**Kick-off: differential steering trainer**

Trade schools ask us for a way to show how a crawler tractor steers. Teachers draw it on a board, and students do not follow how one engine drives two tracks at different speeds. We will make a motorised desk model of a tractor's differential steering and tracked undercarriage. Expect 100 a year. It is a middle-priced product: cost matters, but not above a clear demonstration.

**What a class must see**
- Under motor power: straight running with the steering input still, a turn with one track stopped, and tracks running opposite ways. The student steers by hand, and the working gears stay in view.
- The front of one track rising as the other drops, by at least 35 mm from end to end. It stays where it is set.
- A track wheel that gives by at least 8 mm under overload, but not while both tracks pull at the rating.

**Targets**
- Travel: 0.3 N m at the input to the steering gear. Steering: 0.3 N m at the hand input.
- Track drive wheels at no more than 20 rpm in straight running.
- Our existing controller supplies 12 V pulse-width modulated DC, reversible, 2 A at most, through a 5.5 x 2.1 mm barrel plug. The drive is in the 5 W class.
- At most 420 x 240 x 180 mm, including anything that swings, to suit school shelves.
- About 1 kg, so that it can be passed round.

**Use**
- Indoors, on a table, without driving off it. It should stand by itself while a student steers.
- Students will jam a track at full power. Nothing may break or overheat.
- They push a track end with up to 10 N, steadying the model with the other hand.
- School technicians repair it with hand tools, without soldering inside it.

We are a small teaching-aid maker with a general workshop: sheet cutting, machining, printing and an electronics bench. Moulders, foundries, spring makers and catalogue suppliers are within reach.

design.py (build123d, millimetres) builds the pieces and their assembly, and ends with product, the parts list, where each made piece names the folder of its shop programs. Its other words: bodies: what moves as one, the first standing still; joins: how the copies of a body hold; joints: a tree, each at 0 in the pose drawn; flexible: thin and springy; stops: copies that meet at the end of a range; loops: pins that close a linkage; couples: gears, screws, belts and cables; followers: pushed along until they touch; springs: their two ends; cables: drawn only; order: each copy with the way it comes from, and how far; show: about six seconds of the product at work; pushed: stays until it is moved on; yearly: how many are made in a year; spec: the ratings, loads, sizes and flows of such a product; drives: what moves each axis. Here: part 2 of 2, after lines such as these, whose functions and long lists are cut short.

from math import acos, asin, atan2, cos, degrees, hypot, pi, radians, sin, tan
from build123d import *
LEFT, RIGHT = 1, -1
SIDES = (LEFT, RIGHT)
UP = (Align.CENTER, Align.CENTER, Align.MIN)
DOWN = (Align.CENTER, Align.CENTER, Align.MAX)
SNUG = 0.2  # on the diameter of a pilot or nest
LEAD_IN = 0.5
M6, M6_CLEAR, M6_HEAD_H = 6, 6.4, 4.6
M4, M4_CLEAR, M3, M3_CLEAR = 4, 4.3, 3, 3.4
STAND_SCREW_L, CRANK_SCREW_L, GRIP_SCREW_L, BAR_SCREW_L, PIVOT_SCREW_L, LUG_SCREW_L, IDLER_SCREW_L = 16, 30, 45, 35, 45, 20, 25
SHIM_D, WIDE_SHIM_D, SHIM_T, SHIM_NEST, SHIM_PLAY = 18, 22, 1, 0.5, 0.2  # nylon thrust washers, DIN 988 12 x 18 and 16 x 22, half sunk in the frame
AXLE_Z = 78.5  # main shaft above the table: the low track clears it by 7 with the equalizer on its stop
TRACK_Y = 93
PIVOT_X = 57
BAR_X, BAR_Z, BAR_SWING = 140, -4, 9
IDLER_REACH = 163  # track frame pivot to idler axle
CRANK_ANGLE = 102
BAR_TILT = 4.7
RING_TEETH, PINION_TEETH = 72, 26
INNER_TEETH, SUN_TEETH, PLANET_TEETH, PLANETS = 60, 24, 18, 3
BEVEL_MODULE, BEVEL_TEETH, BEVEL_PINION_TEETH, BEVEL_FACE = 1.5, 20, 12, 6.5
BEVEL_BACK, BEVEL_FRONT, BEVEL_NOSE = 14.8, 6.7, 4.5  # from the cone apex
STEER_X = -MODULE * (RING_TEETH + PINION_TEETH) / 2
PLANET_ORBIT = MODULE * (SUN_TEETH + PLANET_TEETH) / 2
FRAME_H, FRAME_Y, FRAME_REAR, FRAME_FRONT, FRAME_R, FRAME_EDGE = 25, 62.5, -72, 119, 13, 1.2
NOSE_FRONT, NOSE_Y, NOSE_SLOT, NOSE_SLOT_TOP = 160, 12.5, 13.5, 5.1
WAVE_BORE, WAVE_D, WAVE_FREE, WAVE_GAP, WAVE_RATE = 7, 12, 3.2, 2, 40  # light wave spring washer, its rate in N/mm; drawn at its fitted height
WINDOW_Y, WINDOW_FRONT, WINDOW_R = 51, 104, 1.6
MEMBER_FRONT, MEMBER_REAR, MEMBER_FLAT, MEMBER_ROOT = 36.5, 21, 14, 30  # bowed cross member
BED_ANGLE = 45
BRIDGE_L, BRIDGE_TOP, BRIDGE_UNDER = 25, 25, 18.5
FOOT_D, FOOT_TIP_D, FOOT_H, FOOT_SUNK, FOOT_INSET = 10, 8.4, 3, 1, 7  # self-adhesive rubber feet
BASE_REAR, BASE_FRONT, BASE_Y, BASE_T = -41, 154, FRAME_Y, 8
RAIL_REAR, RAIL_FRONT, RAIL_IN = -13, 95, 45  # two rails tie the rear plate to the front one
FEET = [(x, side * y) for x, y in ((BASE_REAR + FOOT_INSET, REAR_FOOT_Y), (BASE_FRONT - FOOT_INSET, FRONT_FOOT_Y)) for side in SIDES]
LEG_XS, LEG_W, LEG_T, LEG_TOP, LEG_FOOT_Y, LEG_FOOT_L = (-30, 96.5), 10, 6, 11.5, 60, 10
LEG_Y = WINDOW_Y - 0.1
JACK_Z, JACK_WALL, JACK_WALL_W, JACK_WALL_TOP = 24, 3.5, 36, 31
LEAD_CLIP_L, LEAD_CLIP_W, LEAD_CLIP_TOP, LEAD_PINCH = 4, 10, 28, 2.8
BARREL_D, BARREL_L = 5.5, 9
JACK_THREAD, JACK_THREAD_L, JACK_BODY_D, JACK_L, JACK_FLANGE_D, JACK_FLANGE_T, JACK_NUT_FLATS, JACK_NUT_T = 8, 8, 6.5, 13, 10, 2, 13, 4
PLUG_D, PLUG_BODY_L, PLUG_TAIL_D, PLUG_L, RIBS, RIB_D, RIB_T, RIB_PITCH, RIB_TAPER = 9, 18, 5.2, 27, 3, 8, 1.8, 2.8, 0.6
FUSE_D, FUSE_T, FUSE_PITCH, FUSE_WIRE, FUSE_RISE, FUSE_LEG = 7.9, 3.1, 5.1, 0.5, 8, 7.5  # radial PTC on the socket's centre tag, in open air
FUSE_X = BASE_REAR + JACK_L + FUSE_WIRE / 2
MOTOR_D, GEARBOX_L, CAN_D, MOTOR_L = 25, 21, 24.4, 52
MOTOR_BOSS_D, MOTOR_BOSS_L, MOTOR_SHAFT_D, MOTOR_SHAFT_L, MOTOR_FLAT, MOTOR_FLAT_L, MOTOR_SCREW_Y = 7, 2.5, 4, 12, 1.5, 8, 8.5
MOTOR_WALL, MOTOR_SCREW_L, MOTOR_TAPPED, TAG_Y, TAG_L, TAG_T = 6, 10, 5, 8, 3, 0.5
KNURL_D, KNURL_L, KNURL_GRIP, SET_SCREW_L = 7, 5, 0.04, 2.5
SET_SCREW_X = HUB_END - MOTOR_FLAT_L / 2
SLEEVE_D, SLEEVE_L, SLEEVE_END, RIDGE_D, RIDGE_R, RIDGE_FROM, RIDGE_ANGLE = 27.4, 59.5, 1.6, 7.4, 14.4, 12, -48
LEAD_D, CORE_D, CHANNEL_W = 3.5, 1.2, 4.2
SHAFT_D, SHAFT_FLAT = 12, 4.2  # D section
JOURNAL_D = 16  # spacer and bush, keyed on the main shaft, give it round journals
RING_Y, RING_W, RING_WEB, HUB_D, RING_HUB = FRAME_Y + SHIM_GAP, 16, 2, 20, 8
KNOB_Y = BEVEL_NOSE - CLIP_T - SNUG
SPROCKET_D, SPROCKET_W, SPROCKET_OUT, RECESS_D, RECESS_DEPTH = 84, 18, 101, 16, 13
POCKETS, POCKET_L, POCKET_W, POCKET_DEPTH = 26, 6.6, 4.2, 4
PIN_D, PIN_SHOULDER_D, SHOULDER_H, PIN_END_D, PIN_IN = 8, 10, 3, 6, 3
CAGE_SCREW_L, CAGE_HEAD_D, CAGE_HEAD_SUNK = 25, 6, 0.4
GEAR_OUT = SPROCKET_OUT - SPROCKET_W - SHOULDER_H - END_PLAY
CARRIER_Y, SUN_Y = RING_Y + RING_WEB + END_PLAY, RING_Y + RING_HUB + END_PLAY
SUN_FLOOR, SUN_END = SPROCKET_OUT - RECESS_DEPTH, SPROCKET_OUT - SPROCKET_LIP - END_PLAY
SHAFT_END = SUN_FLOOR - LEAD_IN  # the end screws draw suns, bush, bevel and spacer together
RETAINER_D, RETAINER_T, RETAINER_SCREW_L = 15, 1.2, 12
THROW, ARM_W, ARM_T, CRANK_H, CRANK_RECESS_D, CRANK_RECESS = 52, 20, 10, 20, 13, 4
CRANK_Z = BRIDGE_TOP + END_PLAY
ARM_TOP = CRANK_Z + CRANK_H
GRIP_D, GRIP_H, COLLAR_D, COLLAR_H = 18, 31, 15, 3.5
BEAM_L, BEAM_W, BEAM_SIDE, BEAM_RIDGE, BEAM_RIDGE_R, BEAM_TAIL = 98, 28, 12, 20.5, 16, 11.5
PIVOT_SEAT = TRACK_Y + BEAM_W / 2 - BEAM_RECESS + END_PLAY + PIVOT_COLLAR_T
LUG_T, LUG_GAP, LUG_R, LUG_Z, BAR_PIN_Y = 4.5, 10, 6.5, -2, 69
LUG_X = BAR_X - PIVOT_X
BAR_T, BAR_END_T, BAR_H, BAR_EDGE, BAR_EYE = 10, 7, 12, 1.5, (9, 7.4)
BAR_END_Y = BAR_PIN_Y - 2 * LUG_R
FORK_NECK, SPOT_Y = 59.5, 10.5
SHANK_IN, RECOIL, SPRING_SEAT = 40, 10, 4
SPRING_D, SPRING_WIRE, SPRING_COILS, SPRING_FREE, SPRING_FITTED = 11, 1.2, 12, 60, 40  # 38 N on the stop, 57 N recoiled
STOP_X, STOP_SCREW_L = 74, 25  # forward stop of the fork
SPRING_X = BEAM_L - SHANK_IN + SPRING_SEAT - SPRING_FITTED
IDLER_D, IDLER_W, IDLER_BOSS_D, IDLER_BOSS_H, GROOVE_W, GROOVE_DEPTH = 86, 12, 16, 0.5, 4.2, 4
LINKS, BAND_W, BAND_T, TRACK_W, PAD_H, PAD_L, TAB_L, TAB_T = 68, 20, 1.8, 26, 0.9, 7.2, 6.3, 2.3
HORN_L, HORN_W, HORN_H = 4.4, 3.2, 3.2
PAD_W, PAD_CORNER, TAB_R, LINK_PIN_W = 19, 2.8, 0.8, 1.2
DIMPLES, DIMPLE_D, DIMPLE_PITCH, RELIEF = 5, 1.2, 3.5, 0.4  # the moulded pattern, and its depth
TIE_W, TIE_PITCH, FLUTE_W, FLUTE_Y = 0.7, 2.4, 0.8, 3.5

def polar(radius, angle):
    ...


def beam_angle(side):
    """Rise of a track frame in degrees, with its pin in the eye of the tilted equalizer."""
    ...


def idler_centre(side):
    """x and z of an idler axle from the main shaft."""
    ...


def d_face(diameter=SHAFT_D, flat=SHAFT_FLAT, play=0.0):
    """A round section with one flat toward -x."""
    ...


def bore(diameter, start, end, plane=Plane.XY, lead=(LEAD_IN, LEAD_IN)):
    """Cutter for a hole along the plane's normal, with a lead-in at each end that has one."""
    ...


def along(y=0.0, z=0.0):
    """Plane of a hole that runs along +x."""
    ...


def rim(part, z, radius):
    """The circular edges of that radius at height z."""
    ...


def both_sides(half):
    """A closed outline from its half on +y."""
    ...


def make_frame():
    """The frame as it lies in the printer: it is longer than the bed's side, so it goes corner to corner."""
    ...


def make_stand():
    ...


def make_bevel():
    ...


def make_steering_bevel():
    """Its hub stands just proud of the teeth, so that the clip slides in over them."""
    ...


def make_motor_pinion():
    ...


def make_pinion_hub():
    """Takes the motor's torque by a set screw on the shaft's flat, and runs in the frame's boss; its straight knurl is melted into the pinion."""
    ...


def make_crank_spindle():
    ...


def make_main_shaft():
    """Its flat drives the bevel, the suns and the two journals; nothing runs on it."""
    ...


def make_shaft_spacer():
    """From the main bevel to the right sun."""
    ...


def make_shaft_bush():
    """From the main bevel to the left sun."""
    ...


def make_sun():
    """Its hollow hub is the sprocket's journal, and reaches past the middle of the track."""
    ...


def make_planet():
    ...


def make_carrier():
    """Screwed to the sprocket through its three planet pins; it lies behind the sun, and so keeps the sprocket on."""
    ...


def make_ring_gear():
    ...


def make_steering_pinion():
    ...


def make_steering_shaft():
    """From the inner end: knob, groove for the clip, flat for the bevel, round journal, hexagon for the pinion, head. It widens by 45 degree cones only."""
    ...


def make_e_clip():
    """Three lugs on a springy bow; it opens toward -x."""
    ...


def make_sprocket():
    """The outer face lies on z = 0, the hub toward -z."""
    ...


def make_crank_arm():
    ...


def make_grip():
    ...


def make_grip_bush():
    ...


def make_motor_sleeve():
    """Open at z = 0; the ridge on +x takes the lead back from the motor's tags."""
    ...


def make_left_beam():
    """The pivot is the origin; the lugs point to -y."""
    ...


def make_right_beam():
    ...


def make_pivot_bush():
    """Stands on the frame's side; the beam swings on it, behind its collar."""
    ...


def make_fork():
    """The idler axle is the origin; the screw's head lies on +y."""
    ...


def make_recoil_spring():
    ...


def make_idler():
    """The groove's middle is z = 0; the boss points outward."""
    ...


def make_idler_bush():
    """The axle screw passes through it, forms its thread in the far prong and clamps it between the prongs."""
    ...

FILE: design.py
def make_equalizer():
    """Its pin runs along x through the origin."""
    with BuildPart() as bar:
        with BuildSketch(Plane.XY.offset(-BAR_H / 2)):  # the ends are thinner, to twist between the lugs
            taper = [(BAR_T / 2, NOSE_Y), (BAR_END_T / 2, BAR_END_Y), (BAR_END_T / 2, BAR_PIN_Y + BAR_H)]
            Polygon(*both_sides([*taper, *[(-x, y) for x, y in reversed(taper)]]), align=None)
        extrude(amount=BAR_H)
        chamfer(bar.edges().filter_by(Plane.XY).filter_by(Axis.X, reverse=True), BAR_EDGE)
        with BuildSketch(Plane.YZ):
            RectangleRounded(2 * BAR_PIN_Y + BAR_H + 1, BAR_H, BAR_H / 3)
        extrude(amount=BAR_T, both=True, mode=Mode.INTERSECT)
        # the ends narrow downward: as a beam drops, its front lug swings back and leans in under the bar
        shoulder, keel = (BAR_END_T / 2, BAR_H / 2 - BAR_EDGE), (BAR_END_T / 2 - BAR_EDGE, -BAR_H / 2)
        for side in SIDES:
            with BuildSketch(Plane.XZ.offset(side * BAR_END_Y)):
                Polygon(shoulder, keel, (BAR_T / 2, -BAR_H / 2), align=None)
                mirror(about=Plane.YZ)
            extrude(amount=side * BAR_PIN_Y, mode=Mode.SUBTRACT)
        add(bore(M6_CLEAR, -BAR_T / 2, BAR_T / 2, along()), mode=Mode.SUBTRACT)
        with BuildSketch(Plane.YZ):  # bar and beams swing in different planes, so the eyes are loose
            with Locations((BAR_PIN_Y, 0), (-BAR_PIN_Y, 0)):
                SlotOverall(*BAR_EYE)
        extrude(amount=BAR_T, both=True, mode=Mode.SUBTRACT)
    return bar.part


# ---------------------------------------------------------------- bought parts

def make_track():
    """Moulded rubber track of a model tank, as it lies round the sprocket (origin) and the idler (+x); its only tension is its own stretch of 2%."""
    span = sum(hypot(*idler_centre(side)) for side in SIDES) / 2
    rear, front = SPROCKET_D / 2, IDLER_D / 2
    lean = asin((front - rear) / span)

    def loop(offset):
        a, b = polar(rear + offset, pi / 2 + lean), polar(front + offset, pi / 2 + lean)
        tail, nose = (-rear - offset, 0), (span + front + offset, 0)
        b = (span + b[0], b[1])
        a2, b2 = (a[0], -a[1]), (b[0], -b[1])
        return [Edge.make_three_point_arc(a, tail, a2), Edge.make_line(a2, b2), Edge.make_three_point_arc(b2, nose, b), Edge.make_line(b, a)]

    with BuildPart() as link:  # x along the band, z outward from its inner face
        with BuildSketch(Plane.XY.offset(BAND_T / 2)) as pad:
            with Locations((pi * SPROCKET_D / POCKETS / 2, 0)):
                Rectangle(PAD_L, PAD_W)
            chamfer(pad.vertices().group_by(Axis.X)[0], PAD_CORNER)
        extrude(amount=BAND_T / 2 + PAD_H)
        with Locations((pi * SPROCKET_D / POCKETS / 2, 0, BAND_T + PAD_H)):
            with GridLocations(0, DIMPLE_PITCH, 1, DIMPLES):
                Cylinder(DIMPLE_D / 2, RELIEF, align=DOWN, mode=Mode.SUBTRACT)
        for side in SIDES:  # end connectors
            with BuildSketch(Plane.XZ.offset(side * TRACK_W / 2)):
                with Locations((0, TAB_T / 2 + 0.1)):
                    RectangleRounded(TAB_L, TAB_T, TAB_R)
            extrude(amount=-side * (TRACK_W - BAND_W + 0.6) / 2)
        with Locations((0, 0, BAND_T / 2)):  # link pin and its two centre ties
            Box(LINK_PIN_W, BAND_W, BAND_T / 2 + RELIEF, align=UP)
            with GridLocations(0, TIE_PITCH, 1, 2):
                Box(PAD_L / 2 + 0.4, TIE_W, BAND_T / 2 + PAD_H - 0.2, align=UP)
        with BuildSketch(Plane.XZ):  # guide horn
            with Locations((0, HORN_L / 2 - HORN_H)):
                Circle(HORN_L / 2)
                Rectangle(HORN_L, HORN_H - HORN_L / 2 + BAND_T / 2, align=(Align.CENTER, Align.MIN))
        extrude(amount=HORN_W / 2, both=True)
    path = loop(BAND_T)
    length, places = sum(edge.length for edge in path), []
    for k in range(LINKS):
        s = (path[0].length / 2 + (k + 0.5) * length / LINKS) % length
        for edge in path:
            if s <= edge.length:
                break
            s -= edge.length
        way = edge % (s / edge.length)
        out = way.cross(Vector(0, 0, 1))
        places.append(Plane(edge @ (s / edge.length) - out * BAND_T, x_dir=way, z_dir=out).location)
    with BuildPart() as track:
        with BuildSketch():
            add(Face(Wire(loop(BAND_T)), [Wire(loop(0))]))
        extrude(amount=BAND_W / 2, both=True)
        for side in SIDES:  # flutes on the inner face, beside the horns
            with BuildSketch(Plane.XY.offset(side * FLUTE_Y)):
                add(Face(Wire(loop(RELIEF))))
            extrude(amount=FLUTE_W / 2, both=True, mode=Mode.SUBTRACT)
        with Locations(*places):
            add(link.part)
    return track.part


def make_gearmotor():
    """Its face is z = 0; gearbox and motor lie toward +z."""
    with BuildPart() as motor:
        Cylinder(MOTOR_D / 2, GEARBOX_L, align=UP)
        Cylinder(CAN_D / 2, MOTOR_L, align=UP)
        Cylinder(MOTOR_BOSS_D / 2, MOTOR_BOSS_L, align=DOWN)
        with Locations((0, 0, MOTOR_L)):
            Cylinder(3.2, 2, align=UP)
            with Locations((TAG_Y, 0), (-TAG_Y, 0)):
                Box(TAG_T, 2, TAG_L, align=UP)
        with Locations((0, 0, -MOTOR_BOSS_L)):
            Cylinder(MOTOR_SHAFT_D / 2 + 0.03, 8, align=UP, mode=Mode.SUBTRACT)
        with Locations((MOTOR_SCREW_Y, 0), (-MOTOR_SCREW_Y, 0)):
            Cylinder(M3 / 2, MOTOR_TAPPED, align=UP, mode=Mode.SUBTRACT)
    return motor.part


def make_gearmotor_shaft():
    with BuildPart() as shaft:
        with Locations((0, 0, -MOTOR_BOSS_L)):
            Cylinder(MOTOR_SHAFT_D / 2, 8, align=UP)
        Cylinder(MOTOR_SHAFT_D / 2, MOTOR_SHAFT_L - MOTOR_FLAT_L, align=DOWN)
        extrude(d_face(MOTOR_SHAFT_D, MOTOR_FLAT), amount=-MOTOR_SHAFT_L)
    return shaft.part


def make_fuse():
    """Resettable fuse; its legs point to -y."""
    with BuildPart() as fuse:
        Cylinder(FUSE_D / 2, FUSE_T)
        with BuildSketch(Plane.XZ):
            with GridLocations(FUSE_PITCH, 0, 2, 1):
                Circle(FUSE_WIRE / 2)
        extrude(amount=FUSE_LEG)
    return fuse.part


def make_foot():
    with BuildPart() as foot:
        Cone(FOOT_TIP_D / 2, FOOT_D / 2, FOOT_H, align=DOWN)
    return foot.part


def make_set_screw():
    with BuildPart() as screw:
        Cylinder(M3 / 2, SET_SCREW_L, align=DOWN)
        chamfer(rim(screw, -SET_SCREW_L, M3 / 2), 0.36)
        with BuildSketch():
            RegularPolygon(1.5 / 2, 6, major_radius=False)
        extrude(amount=-1.2, mode=Mode.SUBTRACT)
    return screw.part


def make_cage_screw():
    """Countersunk head with a cross recess."""
    with BuildPart() as screw:
        Cylinder(M3 / 2, CAGE_SCREW_L, align=DOWN)
        Cone(M3 / 2, CAGE_HEAD_D / 2, (CAGE_HEAD_D - M3) / 2, align=DOWN)
        with PolarLocations(0, 2, angular_range=180):
            Box(M3, 0.7, 1.2, align=DOWN, mode=Mode.SUBTRACT)
    return screw.part


def pan_screw(d, length):
    """Pan head with a cross recess, sizes of ISO 7045."""
    head, height, wings = {6: (12, M6_HEAD_H, 6.8), 4: (8, 3.1, 4.4)}[d]
    with BuildPart() as screw:
        with BuildSketch(Plane.XZ):
            with BuildLine():
                Polyline((0, height), (0, -length), (d / 2 - 0.6, -length), (d / 2, 0.6 - length), (d / 2, 0), (head / 2, 0), (head / 2, 0.45 * height))
                TangentArc((0, height), (head / 2, 0.45 * height), tangent=(1, 0))
            make_face()
        revolve(axis=Axis.Z)
        for plane in (Plane.XZ, Plane.YZ):
            with BuildSketch(plane):
                Polygon((-wings / 2, height), (-d / 6, height / 3), (d / 6, height / 3), (wings / 2, height), align=None)
            extrude(amount=d / 9, both=True, mode=Mode.SUBTRACT)
    return screw.part


def make_motor_screw():
    with BuildPart() as screw:
        Cylinder(M3 / 2, MOTOR_SCREW_L, align=DOWN)
        Cylinder(5.5 / 2, M3, align=UP)
        with BuildSketch(Plane.XY.offset(M3)):
            RegularPolygon(2.5 / 2, 6, major_radius=False)
        extrude(amount=-1.5, mode=Mode.SUBTRACT)
    return screw.part


def washer(hole, outside, thickness):
    with BuildPart() as ring:
        Cylinder(outside / 2, thickness, align=UP)
        Hole(hole / 2)
    return ring.part


def make_socket():
    """Panel socket for a 5.5 x 2.1 barrel plug."""
    with BuildPart() as socket:
        Cylinder(JACK_FLANGE_D / 2, JACK_FLANGE_T, align=UP)
        Cylinder(JACK_THREAD / 2, JACK_THREAD_L, align=DOWN)
        Cylinder(JACK_BODY_D / 2, JACK_L, align=DOWN)
        with Locations((0, 0, JACK_FLANGE_T)):
            Cylinder(BARREL_D / 2, BARREL_L, align=DOWN, mode=Mode.SUBTRACT)
    return socket.part


def make_socket_nut():
    with BuildPart() as nut:
        with BuildSketch():
            RegularPolygon(JACK_NUT_FLATS / 2, 6, major_radius=False)
            Circle(JACK_THREAD / 2, mode=Mode.SUBTRACT)
        extrude(amount=JACK_NUT_T)
    return nut.part


def make_plug():
    """Moulded 5.5 x 2.1 barrel plug on the controller's lead."""
    with BuildPart() as plug:
        Cylinder(BARREL_D / 2, BARREL_L, align=DOWN)
        Cylinder(PLUG_D / 2, PLUG_BODY_L, align=UP)
        Cylinder(PLUG_TAIL_D / 2, PLUG_L, align=UP)
        for k in range(RIBS):  # strain relief
            with Locations((0, 0, PLUG_BODY_L + (k + 1) * RIB_PITCH)):
                Cylinder((RIB_D - k * RIB_TAPER) / 2, RIB_T, align=DOWN)
    return plug.part


# ---------------------------------------------------------------- timing of the gears

def timing(side):
    """Angles of steering shaft, ring and sprocket about a side's outward axis, with all teeth in mesh."""
    steer = (90 * side - CRANK_ANGLE) * BEVEL_PINION_TEETH / BEVEL_TEETH - 90 * side
    ring = 180 - (steer - 180 / PINION_TEETH) * PINION_TEETH / RING_TEETH
    x, z = idler_centre(side)
    wanted = 180 - side * degrees(atan2(z, x)) + 2.5 * 360 / POCKETS  # the pockets meet the track's horns
    choices = [(ring + k * 360 / RING_TEETH, ((ring + k * 360 / RING_TEETH) * INNER_TEETH + 360 * j) / (INNER_TEETH + SUN_TEETH))
               for k in range(6) for j in range(INNER_TEETH + SUN_TEETH)]
    return (steer, *min(choices, key=lambda pair: abs(pair[1] - wanted)))


def outward(side, x, y, turn=0.0, z=AXLE_Z):
    """A place on a cross axis, with the piece's z pointing outward."""
    return Location((x, side * y, z), (-90 * side, 0, turn))


def forward(x, y=0.0, z=AXLE_Z, turn=0.0):
    """A place with the piece's z pointing forward and its x to the left."""
    return Plane((x, y, z), x_dir=(0, 1, 0), z_dir=(1, 0, 0)).location * Rot(0, 0, turn)


def planet_place(side, k):
    pin = timing(side)[2] + k * 360 / PLANETS
    spin = 180 - 180 / PLANET_TEETH + pin * SUN_TEETH / PLANET_TEETH
    return outward(side, 0, SUN_Y, pin) * Location((PLANET_ORBIT, 0, 0), (0, 0, spin))


def cage_screw_place(side, k):
    return outward(side, 0, CARRIER_Y + CAGE_HEAD_SUNK, timing(side)[2] + k * 360 / PLANETS) * Location((PLANET_ORBIT, 0, 0), (180, 0, 0))


def beam_place(side):
    return Location((PIVOT_X, side * TRACK_Y, AXLE_Z), (0, -beam_angle(side), 0))


def track_place(side):
    x, z = idler_centre(side)
    return outward(RIGHT, 0, -side * TRACK_Y, degrees(atan2(z, x)))


def axle_place(side, y=0.0):
    return beam_place(side) * outward(side, IDLER_REACH, y, z=0)


def crank_place(x, z):
    return Location((STEER_X, 0, AXLE_Z + z), (0, 0, CRANK_ANGLE)) * Pos(x, 0, 0)


if __name__ == "__main__":
    steering_bevel, sun, planet, ring_gear, sprocket = make_steering_bevel(), make_sun(), make_planet(), make_ring_gear(), make_sprocket()
    carrier, steering_pinion, steering_shaft, e_clip = make_carrier(), make_steering_pinion(), make_steering_shaft(), make_e_clip()
    pivot_bush, fork, spring, idler, idler_bush, track = make_pivot_bush(), make_fork(), make_recoil_spring(), make_idler(), make_idler_bush(), make_track()
    shim, wide_shim = washer(SHAFT_D + SNUG, SHIM_D, SHIM_T), washer(JOURNAL_D + SNUG, WIDE_SHIM_D, SHIM_T)
    retainer, motor_screw, cage_screw, foot = washer(M4_CLEAR, RETAINER_D, RETAINER_T), make_motor_screw(), make_cage_screw(), make_foot()
    m6 = {length: pan_screw(M6, length) for length in {STAND_SCREW_L, CRANK_SCREW_L, GRIP_SCREW_L, BAR_SCREW_L, PIVOT_SCREW_L, LUG_SCREW_L, IDLER_SCREW_L}}
    m4 = {length: pan_screw(M4, length) for length in (RETAINER_SCREW_L, STOP_SCREW_L)}
    assembly = Compound(children=[
        Location((0, 0, 0)) * make_stand(),  # Stand-1
        Location((0, 0, AXLE_Z), (0, 0, -BED_ANGLE)) * make_frame(),  # Frame-1
        *[Location((x, y, FOOT_H)) * foot for x, y in FEET],  # Rubber foot
        *[outward(-side, x, LEG_T - LEG_Y) * m6[STAND_SCREW_L] for x in LEG_XS for side in SIDES],  # Stand screw
        Location((BASE_REAR, 0, JACK_Z), (0, -90, 0)) * make_socket(),  # Supply socket-1
        forward(BASE_REAR + JACK_WALL, 0, JACK_Z) * make_socket_nut(),  # Socket nut-1
        Location((BASE_REAR - JACK_FLANGE_T, 0, JACK_Z), (0, -90, 0)) * make_plug(),  # Supply plug-1
        forward(MEMBER_FRONT) * make_gearmotor(),  # Gearmotor-1
        forward(MEMBER_FRONT, turn=90) * make_gearmotor_shaft(),  # Gearmotor shaft-1
        *[Location((MEMBER_FRONT - MOTOR_WALL, side * MOTOR_SCREW_Y, AXLE_Z), (0, -90, 0)) * motor_screw for side in SIDES],  # Motor screw
        forward(FUSE_X, FUSE_PITCH / 2, JACK_Z + FUSE_RISE) * make_fuse(),  # Motor fuse-1
        forward(MEMBER_FRONT, turn=RIDGE_ANGLE) * make_motor_sleeve(),  # Motor sleeve-1
        forward(0) * make_motor_pinion(),  # Motor pinion-1
        forward(0, turn=90) * make_pinion_hub(),  # Pinion hub-1
        Location((SET_SCREW_X, 0, AXLE_Z - MOTOR_FLAT - SET_SCREW_L), (180, 0, 0)) * make_set_screw(),  # Set screw-1
        outward(LEFT, 0, 0) * make_main_shaft(),  # Main shaft-1
        outward(LEFT, 0, 0) * make_bevel(),  # Main bevel-1
        outward(RIGHT, 0, -BEVEL_FRONT) * make_shaft_spacer(),  # Shaft spacer-1
        outward(LEFT, 0, BEVEL_BACK) * make_shaft_bush(),  # Shaft bush-1
        *[outward(side, STEER_X, y) * shim for y in (FRAME_Y - SHIM_NEST, BEVEL_BACK + SHIM_PLAY) for side in SIDES],  # Thrust washer
        crank_place(0, BRIDGE_UNDER - SHIM_T) * shim,  # Thrust washer-5
        *[outward(side, 0, FRAME_Y - SHIM_NEST) * wide_shim for side in SIDES],  # Wide thrust washer
        outward(LEFT, 0, BEVEL_BACK + SHIM_PLAY) * wide_shim,  # Wide thrust washer-3
        *[outward(side, 0, RING_Y, timing(side)[1]) * ring_gear for side in SIDES],  # Ring gear
        *[outward(side, 0, CARRIER_Y, timing(side)[2]) * carrier for side in SIDES],  # Planet carrier
        *[outward(side, 0, SUN_Y) * sun for side in SIDES],  # Sun gear
        *[planet_place(side, k) * planet for side in SIDES for k in range(PLANETS)],  # Planet gear
        *[outward(side, 0, SPROCKET_OUT, timing(side)[2]) * sprocket for side in SIDES],  # Sprocket
        *[cage_screw_place(side, k) * cage_screw for side in SIDES for k in range(PLANETS)],  # Carrier screw
        *[outward(side, 0, SUN_FLOOR) * retainer for side in SIDES],  # Retaining washer
        *[outward(side, 0, SUN_FLOOR + RETAINER_T) * m4[RETAINER_SCREW_L] for side in SIDES],  # Sprocket screw
        *[outward(side, STEER_X, 0, timing(side)[0]) * steering_shaft for side in SIDES],  # Steering shaft
        *[outward(side, STEER_X, RING_Y, timing(side)[0]) * steering_pinion for side in SIDES],  # Steering pinion
        *[outward(side, STEER_X, 0, timing(side)[0]) * steering_bevel for side in SIDES],  # Steering bevel
        *[outward(side, STEER_X, KNOB_Y + SNUG / 2, -90 * side + 180) * e_clip for side in SIDES],  # E-clip
        crank_place(0, 0) * make_crank_spindle(),  # Crank spindle-1
        crank_place(0, CRANK_Z) * make_crank_arm(),  # Crank arm-1
        crank_place(0, ARM_TOP - CRANK_RECESS) * m6[CRANK_SCREW_L],  # Crank screw-1
        crank_place(THROW, ARM_TOP + 0.1) * make_grip(),  # Grip-1
        crank_place(THROW, ARM_TOP) * make_grip_bush(),  # Grip bush-1
        crank_place(THROW, ARM_TOP + GRIP_H + LEAD_IN + COLLAR_H) * m6[GRIP_SCREW_L],  # Grip screw-1
        Location((BAR_X, 0, AXLE_Z + BAR_Z), (BAR_TILT, 0, 0)) * make_equalizer(),  # Equalizer bar-1
        forward(BAR_X + BAR_T / 2, 0, AXLE_Z + BAR_Z) * washer(WAVE_BORE, WAVE_D, WAVE_GAP),  # Friction washer-1
        forward(NOSE_FRONT, 0, AXLE_Z + BAR_Z) * m6[BAR_SCREW_L],  # Equalizer screw-1
        beam_place(LEFT) * make_left_beam(),  # Left beam-1
        beam_place(RIGHT) * make_right_beam(),  # Right beam-1
        *[outward(side, PIVOT_X, FRAME_Y) * pivot_bush for side in SIDES],  # Pivot bush
        *[outward(side, PIVOT_X, PIVOT_SEAT) * m6[PIVOT_SCREW_L] for side in SIDES],  # Pivot screw
        *[beam_place(side) * forward(LUG_X + LUG_GAP / 2 + LUG_T, side * (BAR_PIN_Y - TRACK_Y), LUG_Z) * m6[LUG_SCREW_L] for side in SIDES],  # Lug screw
        *[beam_place(side) * forward(SPRING_X, 0, 0) * spring for side in SIDES],  # Recoil spring
        *[beam_place(side) * Location((IDLER_REACH, 0, 0), (90 - 90 * side, 0, 0)) * fork for side in SIDES],  # Fork

        *[beam_place(side) * Location((STOP_X, 0, -BEAM_SIDE), (180, 0, 0)) * m4[STOP_SCREW_L] for side in SIDES],  # Stop screw
        *[axle_place(side) * idler for side in SIDES],  # Idler
        *[axle_place(side) * idler_bush for side in SIDES],  # Idler bush
        *[axle_place(side, SPOT_Y) * m6[IDLER_SCREW_L] for side in SIDES],  # Idler screw
        *[track_place(side) * track for side in SIDES],  # Track
    ])


YELLOW, RED, GREEN, BLUE, BLACK, GREY = "#e0ac0c plastic", "#d63a2c plastic", "#62a274 plastic", "#1c64c8 plastic", "#1d1d1f plastic", "#b9bbbd plastic"
MOTOR = "DC gear motor 25GA-370 12 V 100 rpm 0.2 N m 5 W"
NAMED = (("left", LEFT, 1), ("right", RIGHT, 2))
LEAD_START, CORES = [RAIL_REAR - LEAD_CLIP_L - 1, 0, JACK_Z], ((LEFT, "red plastic"), (RIGHT, "black plastic"))
SOCKET_TAGS = {LEFT: [FUSE_X, FUSE_PITCH, JACK_Z + FUSE_RISE - FUSE_LEG], RIGHT: [BASE_REAR + JACK_L, -2, JACK_Z]}
FOOT_COPIES = [f"Rubber foot-{n + 1}" for n in range(len(FEET))]
ROCK = [-BAR_SWING - BAR_TILT, BAR_SWING - BAR_TILT]
Y_AXIS, Z_AXIS, X_AXIS = [0, 1, 0], [0, 0, 1], [1, 0, 0]


def printed(folder, finish):
    return {"folder": folder, "material": "PETG", "finish": finish}


def screw(d, length, form="pan head screw DIN 7500 C", head=0):
    return {"bought": f"thread-forming {form} M{d}x{length}, cross recess", "material": "steel", "finish": "zinc steel",
            "threads": [{"male": True, "d": d, "pitch": -{M6: 1, M4: 0.7, M3: 0.5}[d], "from": [0, 0, -head], "to": [0, 0, -length]}]}


def three(piece, n):
    """The copies of a piece in planetary set n."""
    return [f"{piece}-{PLANETS * (n - 1) + k + 1}" for k in range(PLANETS)]


def spot(place):
    return list(place.position)


def beam_way(side):
    x, z = polar(1, radians(beam_angle(side)))
    return [x, 0, z]


def side_bodies(name, side, n):
    return {
        f"{name} steering shaft": [f"Steering shaft-{n}", f"Steering pinion-{n}", f"Steering bevel-{n}", f"E-clip-{n}"],
        f"{name} ring": [f"Ring gear-{n}"],
        f"{name} carrier": [f"Planet carrier-{n}"],
        f"{name} sun": [f"Sun gear-{n}"],
        f"{name} sprocket": [f"Sprocket-{n}", *three("Carrier screw", n)],
        **{f"{name} planet {k + 1}": [planet] for k, planet in enumerate(three("Planet gear", n))},
        f"{name} beam": [f"{name.title()} beam-1", f"Lug screw-{n}", f"Recoil spring-{n}", f"Stop screw-{n}"],
        f"{name} fork": [f"Fork-{n}", f"Idler bush-{n}", f"Idler screw-{n}"],
        f"{name} idler": [f"Idler-{n}"],
    }


def hinge(name, on, moves, at, axis, **more):
    return {"name": name, "type": "hinge", "on": on, "moves": moves, "at": at, "axis": axis, **more}


def side_joints(name, side, n):
    return [
        hinge(f"{name} steering shaft", "frame", f"{name} steering shaft", [STEER_X, side * WINDOW_Y, AXLE_Z], Y_AXIS),
        hinge(f"{name} ring", "frame", f"{name} ring", [0, side * RING_Y, AXLE_Z], Y_AXIS),
        hinge(f"{name} sprocket", "frame", f"{name} sprocket", [0, side * SHAFT_END, AXLE_Z], Y_AXIS),
        hinge(f"{name} carrier", f"{name} ring", f"{name} carrier", [0, side * CARRIER_Y, AXLE_Z], Y_AXIS),
        hinge(f"{name} sun", f"{name} carrier", f"{name} sun", [0, side * SUN_Y, AXLE_Z], Y_AXIS),
        *[hinge(f"{name} planet {k + 1}", f"{name} carrier", f"{name} planet {k + 1}", spot(planet_place(side, k)), Y_AXIS) for k in range(PLANETS)],
        hinge(f"{name} pivot", "frame", f"{name} beam", spot(beam_place(side)), Y_AXIS, range=[beam_angle(side) - 7, beam_angle(side) + 9.5]),
        {"name": f"{name} recoil", "type": "slide", "on": f"{name} beam", "moves": f"{name} fork", "at": spot(beam_place(side) * Pos(BEAM_L, 0, 0)),
         "axis": beam_way(side), "range": [-RECOIL, 0]},
        hinge(f"{name} idler", f"{name} fork", f"{name} idler", spot(axle_place(side)), Y_AXIS),
    ]


def side_couples(name, side, n):
    planets = three("Planet gear", n)
    return [
        {"follows": f"{name} steering shaft", "drive": "steering", "ratio": -side * BEVEL_PINION_TEETH / BEVEL_TEETH, "between": [f"Steering bevel-{n}", "Crank spindle-1"]},
        {"follows": f"{name} ring", "drive": f"{name} steering shaft", "ratio": -PINION_TEETH / RING_TEETH, "between": [f"Ring gear-{n}", f"Steering pinion-{n}"]},
        *[{"follows": f"{name} planet {k + 1}", "drive": f"{name} carrier", "ratio": -INNER_TEETH / PLANET_TEETH, "between": [planet, f"Ring gear-{n}"]} for k, planet in enumerate(planets)],
        {"follows": f"{name} sun", "drive": f"{name} planet 1", "ratio": -PLANET_TEETH / SUN_TEETH, "between": [f"Sun gear-{n}", planets[0]]},
        {"follows": f"{name} idler", "drive": f"{name} sprocket", "between": [f"Idler-{n}", f"Sprocket-{n}"], "belt": f"Track-{n}"},
    ]


def side_loops(name, side, n):
    """The shaft's flat turns the sun, and the carrier's pins turn the sprocket."""
    return [
        {"between": ["main shaft", f"{name} sun"], "at": [-SHAFT_FLAT, side * (SUN_Y + GEAR_OUT) / 2, AXLE_Z], "axis": Y_AXIS},
        {"between": [f"{name} carrier", f"{name} sprocket"], "at": spot(planet_place(side, 0) * Pos(0, 0, GEAR_OUT - SUN_Y + PIN_IN / 2)), "axis": Y_AXIS},
    ]


def in_sleeve(radius, length):
    return spot(forward(MEMBER_FRONT, turn=RIDGE_ANGLE) * Pos(radius, 0, length))


def cable(d, finish, *points):
    return {"d": d, "finish": finish, "through": [["frame", at, way] for at, way in points]}


def put(copies, way=None, travel=0, **more):
    step = {"put": [copies] if isinstance(copies, str) else copies, **more}
    return {**step, "from": way, "travel": travel} if way else step


def chassis_steps():
    """The frame is fitted out on its stand, since the motor's sleeve would keep a driver from the front stand screws."""
    return [
        {"group": "motor", "steps": [put(["Gearmotor-1", "Gearmotor shaft-1"]), put("Motor sleeve-1", X_AXIS, 60)]},
        put("@motor", path=[[7, 0, 0], [0, 0, -35], [130, 0, 0]]),
        put(["Motor screw-1", "Motor screw-2"], [-1, 0, 0], 30),
        {"group": "pinion", "steps": [put("Motor pinion-1"), put("Pinion hub-1", X_AXIS, 10)]},
        put("@pinion", path=[[-20, 0, 0], [0, 0, 30]]),
        put("Set screw-1", [0, 0, -1], 15),
        put("Wide thrust washer-3", path=[[0, -2, 0], [0, 0, 25]]),
        put("Main bevel-1", path=[[-10, 0, 0], [0, 0, 35]]),  # one hand holds it while the other pushes the shaft through
        {"group": "shaft", "steps": [put("Main shaft-1"), put("Shaft bush-1", Y_AXIS, 80)]},
        put("@shaft", Y_AXIS, 160),
        put("Shaft spacer-1", [0, -1, 0], 100),
        {"group": "spindle", "steps": [put("Crank spindle-1"), put("Thrust washer-5", Z_AXIS, 25)]},
        put("@spindle", [0, 0, -1], 55),
        put("Crank arm-1", Z_AXIS, 18),
        put("Crank screw-1", Z_AXIS, 35),
        *[step for named in NAMED for step in steering_steps(*named)],
        put("Friction washer-1", [0, 0, -1], 20),
        put("Equalizer bar-1", [0, 0, -1], 25),  # the narrow side of its ends down; its chamfered edge squeezes the washer into its nest
        put("Equalizer screw-1", X_AXIS, 45),
    ]


def steering_steps(name, side, n):
    out = [0, side, 0]
    return [
        put(f"Thrust washer-{2 + n}", path=[[0, -2 * side, 0], [0, 0, -25]]),
        put(f"Steering bevel-{n}", [0, 0, -1], 30),  # one hand holds it while the other pushes the half shaft in
        {"group": f"{name} half shaft", "steps": [put(f"Steering shaft-{n}"), put(f"Steering pinion-{n}", [0, -side, 0], 75), put(f"Thrust washer-{n}", [0, -side, 0], 65)]},
        put(f"@{name} half shaft", out, 65),
        put(f"E-clip-{n}", [0, 0, -1], 25),
    ]


def final_drive_steps(name, side, n):
    out, back = [0, side, 0], [0, -side, 0]
    return [
        put(f"Wide thrust washer-{n}", out, 35),
        put(f"Ring gear-{n}", out, 35),
        {"group": f"{name} cage", "steps": [put(f"Planet carrier-{n}"), put(three("Planet gear", n), out, 15), put(f"Sun gear-{n}", out, 15),
                                            put(f"Sprocket-{n}", out, 25), put(three("Carrier screw", n), back, 30)]},
        put(f"@{name} cage", out, 30),
        put(f"Retaining washer-{n}", out, 20),
        put(f"Sprocket screw-{n}", out, 30),
    ]


def track_frame_steps(name, side, n):
    out, ahead = [0, side, 0], beam_way(side)
    return [
        {"group": f"{name} wheel", "steps": [put(f"Idler-{n}"), put(f"Idler bush-{n}", out, 15)]},
        {"group": f"{name} fork", "steps": [put(f"Fork-{n}"), put(f"@{name} wheel", ahead, 60), put(f"Idler screw-{n}", out, 30)]},
        {"group": f"{name} beam", "steps": [put(f"{name.title()} beam-1"), put(f"Pivot bush-{n}", out, 50), put(f"Recoil spring-{n}", ahead, 80),
                                            put(f"@{name} fork", ahead, 50), put(f"Stop screw-{n}", [ahead[2], 0, -ahead[0]], 30)]},
        put(f"@{name} beam", out, 30),
        put(f"Pivot screw-{n}", out, 60),
        put(f"Lug screw-{n}", ahead, 25),
        put(f"Track-{n}", in_place="wound"),  # an endless band, slipped over both wheels with the idler pushed back
    ]


product = {
    "name": "3D printed tracked differential trainer",
    "yearly": 100,
    "pieces": {
        "Stand": printed("stand", GREY),
        "Frame": printed("frame", YELLOW),
        "Motor sleeve": {**printed("motor_sleeve", BLACK), "flexible": True},
        "Motor pinion": printed("motor_pinion", BLUE),
        "Pinion hub": {"folder": "pinion_hub", "material": "brass C360", "finish": "brass"},
        "Main shaft": printed("main_shaft", BLACK),
        "Main bevel": printed("bevel", BLUE),
        "Shaft spacer": printed("shaft_spacer", BLACK),
        "Shaft bush": printed("shaft_bush", BLACK),
        "Ring gear": printed("ring_gear", RED),
        "Planet carrier": printed("carrier", GREEN),
        "Sun gear": printed("sun", GREEN),
        "Planet gear": printed("planet", GREEN),
        "Sprocket": printed("sprocket", GREEN),
        "Steering shaft": printed("steering_shaft", RED),
        "Steering pinion": printed("steering_pinion", RED),
        "Steering bevel": printed("steering_bevel", RED),
        "E-clip": printed("e_clip", BLACK),
        "Crank spindle": printed("crank_spindle", RED),
        "Crank arm": printed("crank_arm", RED),
        "Grip": printed("grip", RED),
        "Grip bush": printed("grip_bush", RED),
        "Equalizer bar": printed("equalizer", BLACK),
        "Left beam": printed("left_beam", BLACK),
        "Right beam": printed("right_beam", BLACK),
        "Pivot bush": printed("pivot_bush", BLACK),
        "Fork": printed("fork", BLACK),
        "Idler": printed("idler", GREEN),
        "Idler bush": printed("idler_bush", BLACK),
        "Recoil spring": {"folder": "recoil_spring", "material": "spring steel", "finish": "steel"},
        "Track": {"bought": "rubber track for model tanks, 26 mm wide, 68 links", "material": "rubber", "finish": "black rubber"},
        "Gearmotor": {"bought": MOTOR, "finish": "steel", "material": "steel", "grams": 92,
                      "threads": [{"male": False, "d": M3, "pitch": 0.5, "from": [side * MOTOR_SCREW_Y, 0, 0], "to": [side * MOTOR_SCREW_Y, 0, MOTOR_TAPPED]} for side in SIDES]},
        "Gearmotor shaft": {"bought": MOTOR, "finish": "steel", "material": "steel", "grams": 1.6},
        "Motor fuse": {"bought": "resettable PTC fuse MF-R050, holds 0.5 A, trips at 1 A", "material": "epoxy", "finish": "yellow plastic", "grams": 0.3},
        "Rubber foot": {"bought": f"FOOT {FOOT_D}x{FOOT_H}"},
        "Supply socket": {"bought": "JACK 5.5x2.1"},
        "Socket nut": {"bought": "ISO4035 M8x1"},
        "Supply plug": {"bought": "DC barrel plug 5.5 x 2.1, 12 V 2 A, moulded on the controller's lead", "material": "PVC", "finish": "black plastic", "grams": 4},
        "Thrust washer": {"bought": f"shim washer DIN 988 {SHAFT_D} x {SHIM_D} x {SHIM_T}, nylon", "material": "PA6", "finish": "white plastic"},
        "Wide thrust washer": {"bought": f"shim washer DIN 988 {JOURNAL_D} x {WIDE_SHIM_D} x {SHIM_T}, nylon", "material": "PA6", "finish": "white plastic"},
        "Friction washer": {"bought": f"wave spring washer, crest-to-crest with shim ends, {WAVE_BORE} x {WAVE_D}, {WAVE_FREE} mm free, {WAVE_RATE} N/mm",
                            "material": "stainless spring steel 301", "finish": "steel", "grams": 0.7},
        "Retaining washer": {"bought": "fender washer 4.3 x 15 x 1.2", "material": "steel", "finish": "zinc steel"},
        "Set screw": {"bought": f"ISO4026 M3x{SET_SCREW_L}"},
        "Motor screw": {"bought": f"ISO4762 M3x{MOTOR_SCREW_L}"},  # with a nylon locking patch
        "Stand screw": screw(M6, STAND_SCREW_L),
        "Carrier screw": screw(M3, CAGE_SCREW_L, "countersunk screw DIN 7500 M", (CAGE_HEAD_D - M3) / 2),
        "Stop screw": screw(M4, STOP_SCREW_L),
        "Sprocket screw": screw(M4, RETAINER_SCREW_L),
        "Crank screw": screw(M6, CRANK_SCREW_L),
        "Grip screw": screw(M6, GRIP_SCREW_L),
        "Equalizer screw": screw(M6, BAR_SCREW_L),
        "Pivot screw": screw(M6, PIVOT_SCREW_L),
        "Lug screw": screw(M6, LUG_SCREW_L),
        "Idler screw": screw(M6, IDLER_SCREW_L),
    },
    "bodies": {
        "frame": ["Frame-1", "Stand-1"],
        "motor output": ["Gearmotor shaft-1", "Pinion hub-1", "Set screw-1", "Motor pinion-1"],
        "main shaft": ["Main shaft-1", "Main bevel-1", "Shaft spacer-1", "Shaft bush-1", "Retaining washer-1", "Retaining washer-2", "Sprocket screw-1", "Sprocket screw-2"],
        "crank": ["Crank spindle-1", "Crank arm-1", "Crank screw-1", "Grip bush-1", "Grip screw-1"],
        "grip": ["Grip-1"],
        "equalizer": ["Equalizer bar-1"],
        **{body: copies for named in NAMED for body, copies in side_bodies(*named).items()},
    },
    "joins": [
        ["Motor sleeve-1", "Gearmotor-1", "clamp"],
        ["Motor fuse-1", "Supply socket-1", "solder"],
        ["Supply plug-1", "Supply socket-1", "press"],  # it is held by the socket's spring contact and pulls out by hand
        ["Pinion hub-1", "Motor pinion-1", "press"],  # the knurl stands 0.15 proud of the size drawn, and is pressed in hot
        *[[f"E-clip-{n}", f"Steering shaft-{n}", "snap"] for name, side, n in NAMED],
        *[[foot, "Stand-1", "glue"] for foot in FOOT_COPIES],
    ],
    "joints": [
        hinge("travel", "frame", "main shaft", [0, 0, AXLE_Z], Y_AXIS),
        hinge("motor", "frame", "motor output", [MEMBER_FRONT, 0, AXLE_Z], X_AXIS),
        hinge("steering", "frame", "crank", [STEER_X, 0, AXLE_Z + BRIDGE_TOP], Z_AXIS),
        hinge("grip", "crank", "grip", spot(crank_place(THROW, ARM_TOP)), Z_AXIS),
        hinge("equalizer", "frame", "equalizer", [BAR_X, 0, AXLE_Z + BAR_Z], X_AXIS, range=ROCK, holds_by=["Friction washer-1", "Equalizer bar-1"]),
        *[joint for named in NAMED for joint in side_joints(*named)],
    ],
    "couples": [
        {"follows": "motor", "drive": "travel", "ratio": -BEVEL_TEETH / BEVEL_PINION_TEETH, "between": ["Motor pinion-1", "Main bevel-1"]},
        *[couple for named in NAMED for couple in side_couples(*named)],
    ],
    "loops": [loop for named in NAMED for loop in side_loops(*named)],
    # each beam hangs by its lug screw in a loose eye of the bar, and follows it both ways
    "followers": [{"joint": f"{name} pivot", "between": [f"Lug screw-{n}", "Equalizer bar-1"], "pushed": True} for name, side, n in NAMED],
    "stops": [*[{"joint": "equalizer", "at": end, "between": ["Equalizer bar-1", "Frame-1"]} for end in ROCK],
              *[{"joint": f"{name} recoil", "at": at, "between": pair} for name, side, n in NAMED
                for at, pair in ((-RECOIL, [f"Fork-{n}", f"{name.title()} beam-1"]), (0, [f"Fork-{n}", f"Stop screw-{n}"]))]],
    "springs": [{"copy": f"Recoil spring-{n}", "from": [f"{name} beam", spot(beam_place(side) * Pos(SPRING_X, 0, 0))],
                 "to": [f"{name} fork", spot(beam_place(side) * Pos(SPRING_X + SPRING_FITTED, 0, 0))]} for name, side, n in NAMED],
    "drives": [{"joint": "travel", "by": ["Gearmotor-1", "Gearmotor shaft-1"], "rated": 0.3, "peak": 0.9, "speed": 280, "brake": False}],
    # One rail: 12 V pulse-width modulated, 2 A at most, fused, capped at 85% and reversed in a separate controller, whose neutral stops the drive
    # Controller lead > plug > socket on the stand > resettable fuse on its centre tag > red core > one motor tag; the black core returns from the other.
    # The motor takes 0.15 A with the tracks free and 0.4 A at its rated torque; the fuse holds 0.5 A in room air, and trips on the 1.1 A of a stall.
    # Motor, lead, fuse and socket are soldered as one loom, threaded through the sleeve's ridge, before they are fitted, with heat-shrink on the tags and the fuse's legs
    "cables": [
        cable(LEAD_D, "black rubber", ([BASE_REAR - JACK_FLANGE_T - PLUG_L, 0, JACK_Z], [-1, 0, 0]), ([-120, 13, 8], [-1, 0.2, -0.35]),
              ([-164, 11, LEAD_D / 2], [-1, -0.6, 0]), ([-192, -26, LEAD_D / 2], [-0.5, -1, 0])),
        cable(LEAD_D, "black rubber", (LEAD_START, X_AXIS), ([4, 0, JACK_Z], X_AXIS), ([30, 2, 35], [1, 0.3, 1.3]), ([37, 7, 55], [0.25, 0.3, 1]),
              (in_sleeve(RIDGE_R, RIDGE_FROM), X_AXIS), (in_sleeve(RIDGE_R, MOTOR_L - 4), X_AXIS)),
        *[cable(CORE_D, colour, (SOCKET_TAGS[side], X_AXIS), (LEAD_START, X_AXIS)) for side, colour in CORES],
        *[cable(CORE_D, colour, (in_sleeve(RIDGE_R, MOTOR_L - 4), X_AXIS), (in_sleeve(RIDGE_R - 4, MOTOR_L + 4), [0, -1, 1]),
                ([MEMBER_FRONT + MOTOR_L + TAG_L, side * TAG_Y, AXLE_Z], [-0.2, -1, 1])) for side, colour in CORES],
    ],
    "spec": {
        "grams": 1000,
        "volts": 12, "watts": 5,
        "loads": [{"joint": "steering", "newton_metres": 0.3}, {"joint": "travel", "newton_metres": 0.3}],
        "work": [{"drive": "travel", "by": "motor", "out": "left sprocket", "travel": 360 * SUN_TEETH / (SUN_TEETH + INNER_TEETH), "newtons": 300, "rated": 300},
                 {"drive": "steering", "by": "finger", "out": "left ring", "travel": 360 * BEVEL_PINION_TEETH / BEVEL_TEETH * PINION_TEETH / RING_TEETH, "newtons": 430}],
    },
    "order": [
        {"group": "base", "steps": [put("Stand-1"), put(FOOT_COPIES, [0, 0, -1], 5)]},
        put("@base"),
        put("Frame-1", Z_AXIS, 30),
        put(["Stand screw-1", "Stand screw-3"], [0, -1, 0], 20),
        put(["Stand screw-2", "Stand screw-4"], Y_AXIS, 20),
        *chassis_steps(),
        {"group": "socket", "steps": [put("Supply socket-1"), put("Socket nut-1", X_AXIS, 12), put("Motor fuse-1", X_AXIS, 10)]},
        put("@socket", path=[[0, 0, 16], [-30, 0, 0]]),
        *[step for named in NAMED for step in final_drive_steps(*named)],
        *[step for named in NAMED for step in track_frame_steps(*named)],
        {"group": "grip", "steps": [put("Grip bush-1"), put("Grip-1", [0, 0, -1], 35)]},
        put("@grip", Z_AXIS, 10),
        put("Grip screw-1", Z_AXIS, 50),
        put("Supply plug-1", [-1, 0, 0], 15),
    ],
    "show": [
        {"move": {"travel": 420}, "seconds": 1.5, "steady": True},  # straight ahead, at full speed
        {"move": {"travel": 780, "steering": 665}, "seconds": 1.5, "steady": True},  # pivot turn: the right track stands
        {"move": {"travel": 840, "steering": -55}, "seconds": 1.5, "steady": True},  # the tracks run opposite ways
        {"move": {"equalizer": -BAR_TILT, "left recoil": -RECOIL, "right recoil": -RECOIL}, "seconds": 0.9},  # the bar levels, the idlers give
        {"move": {"equalizer": 0, "left recoil": 0, "right recoil": 0}, "seconds": 0.9},
    ],
}
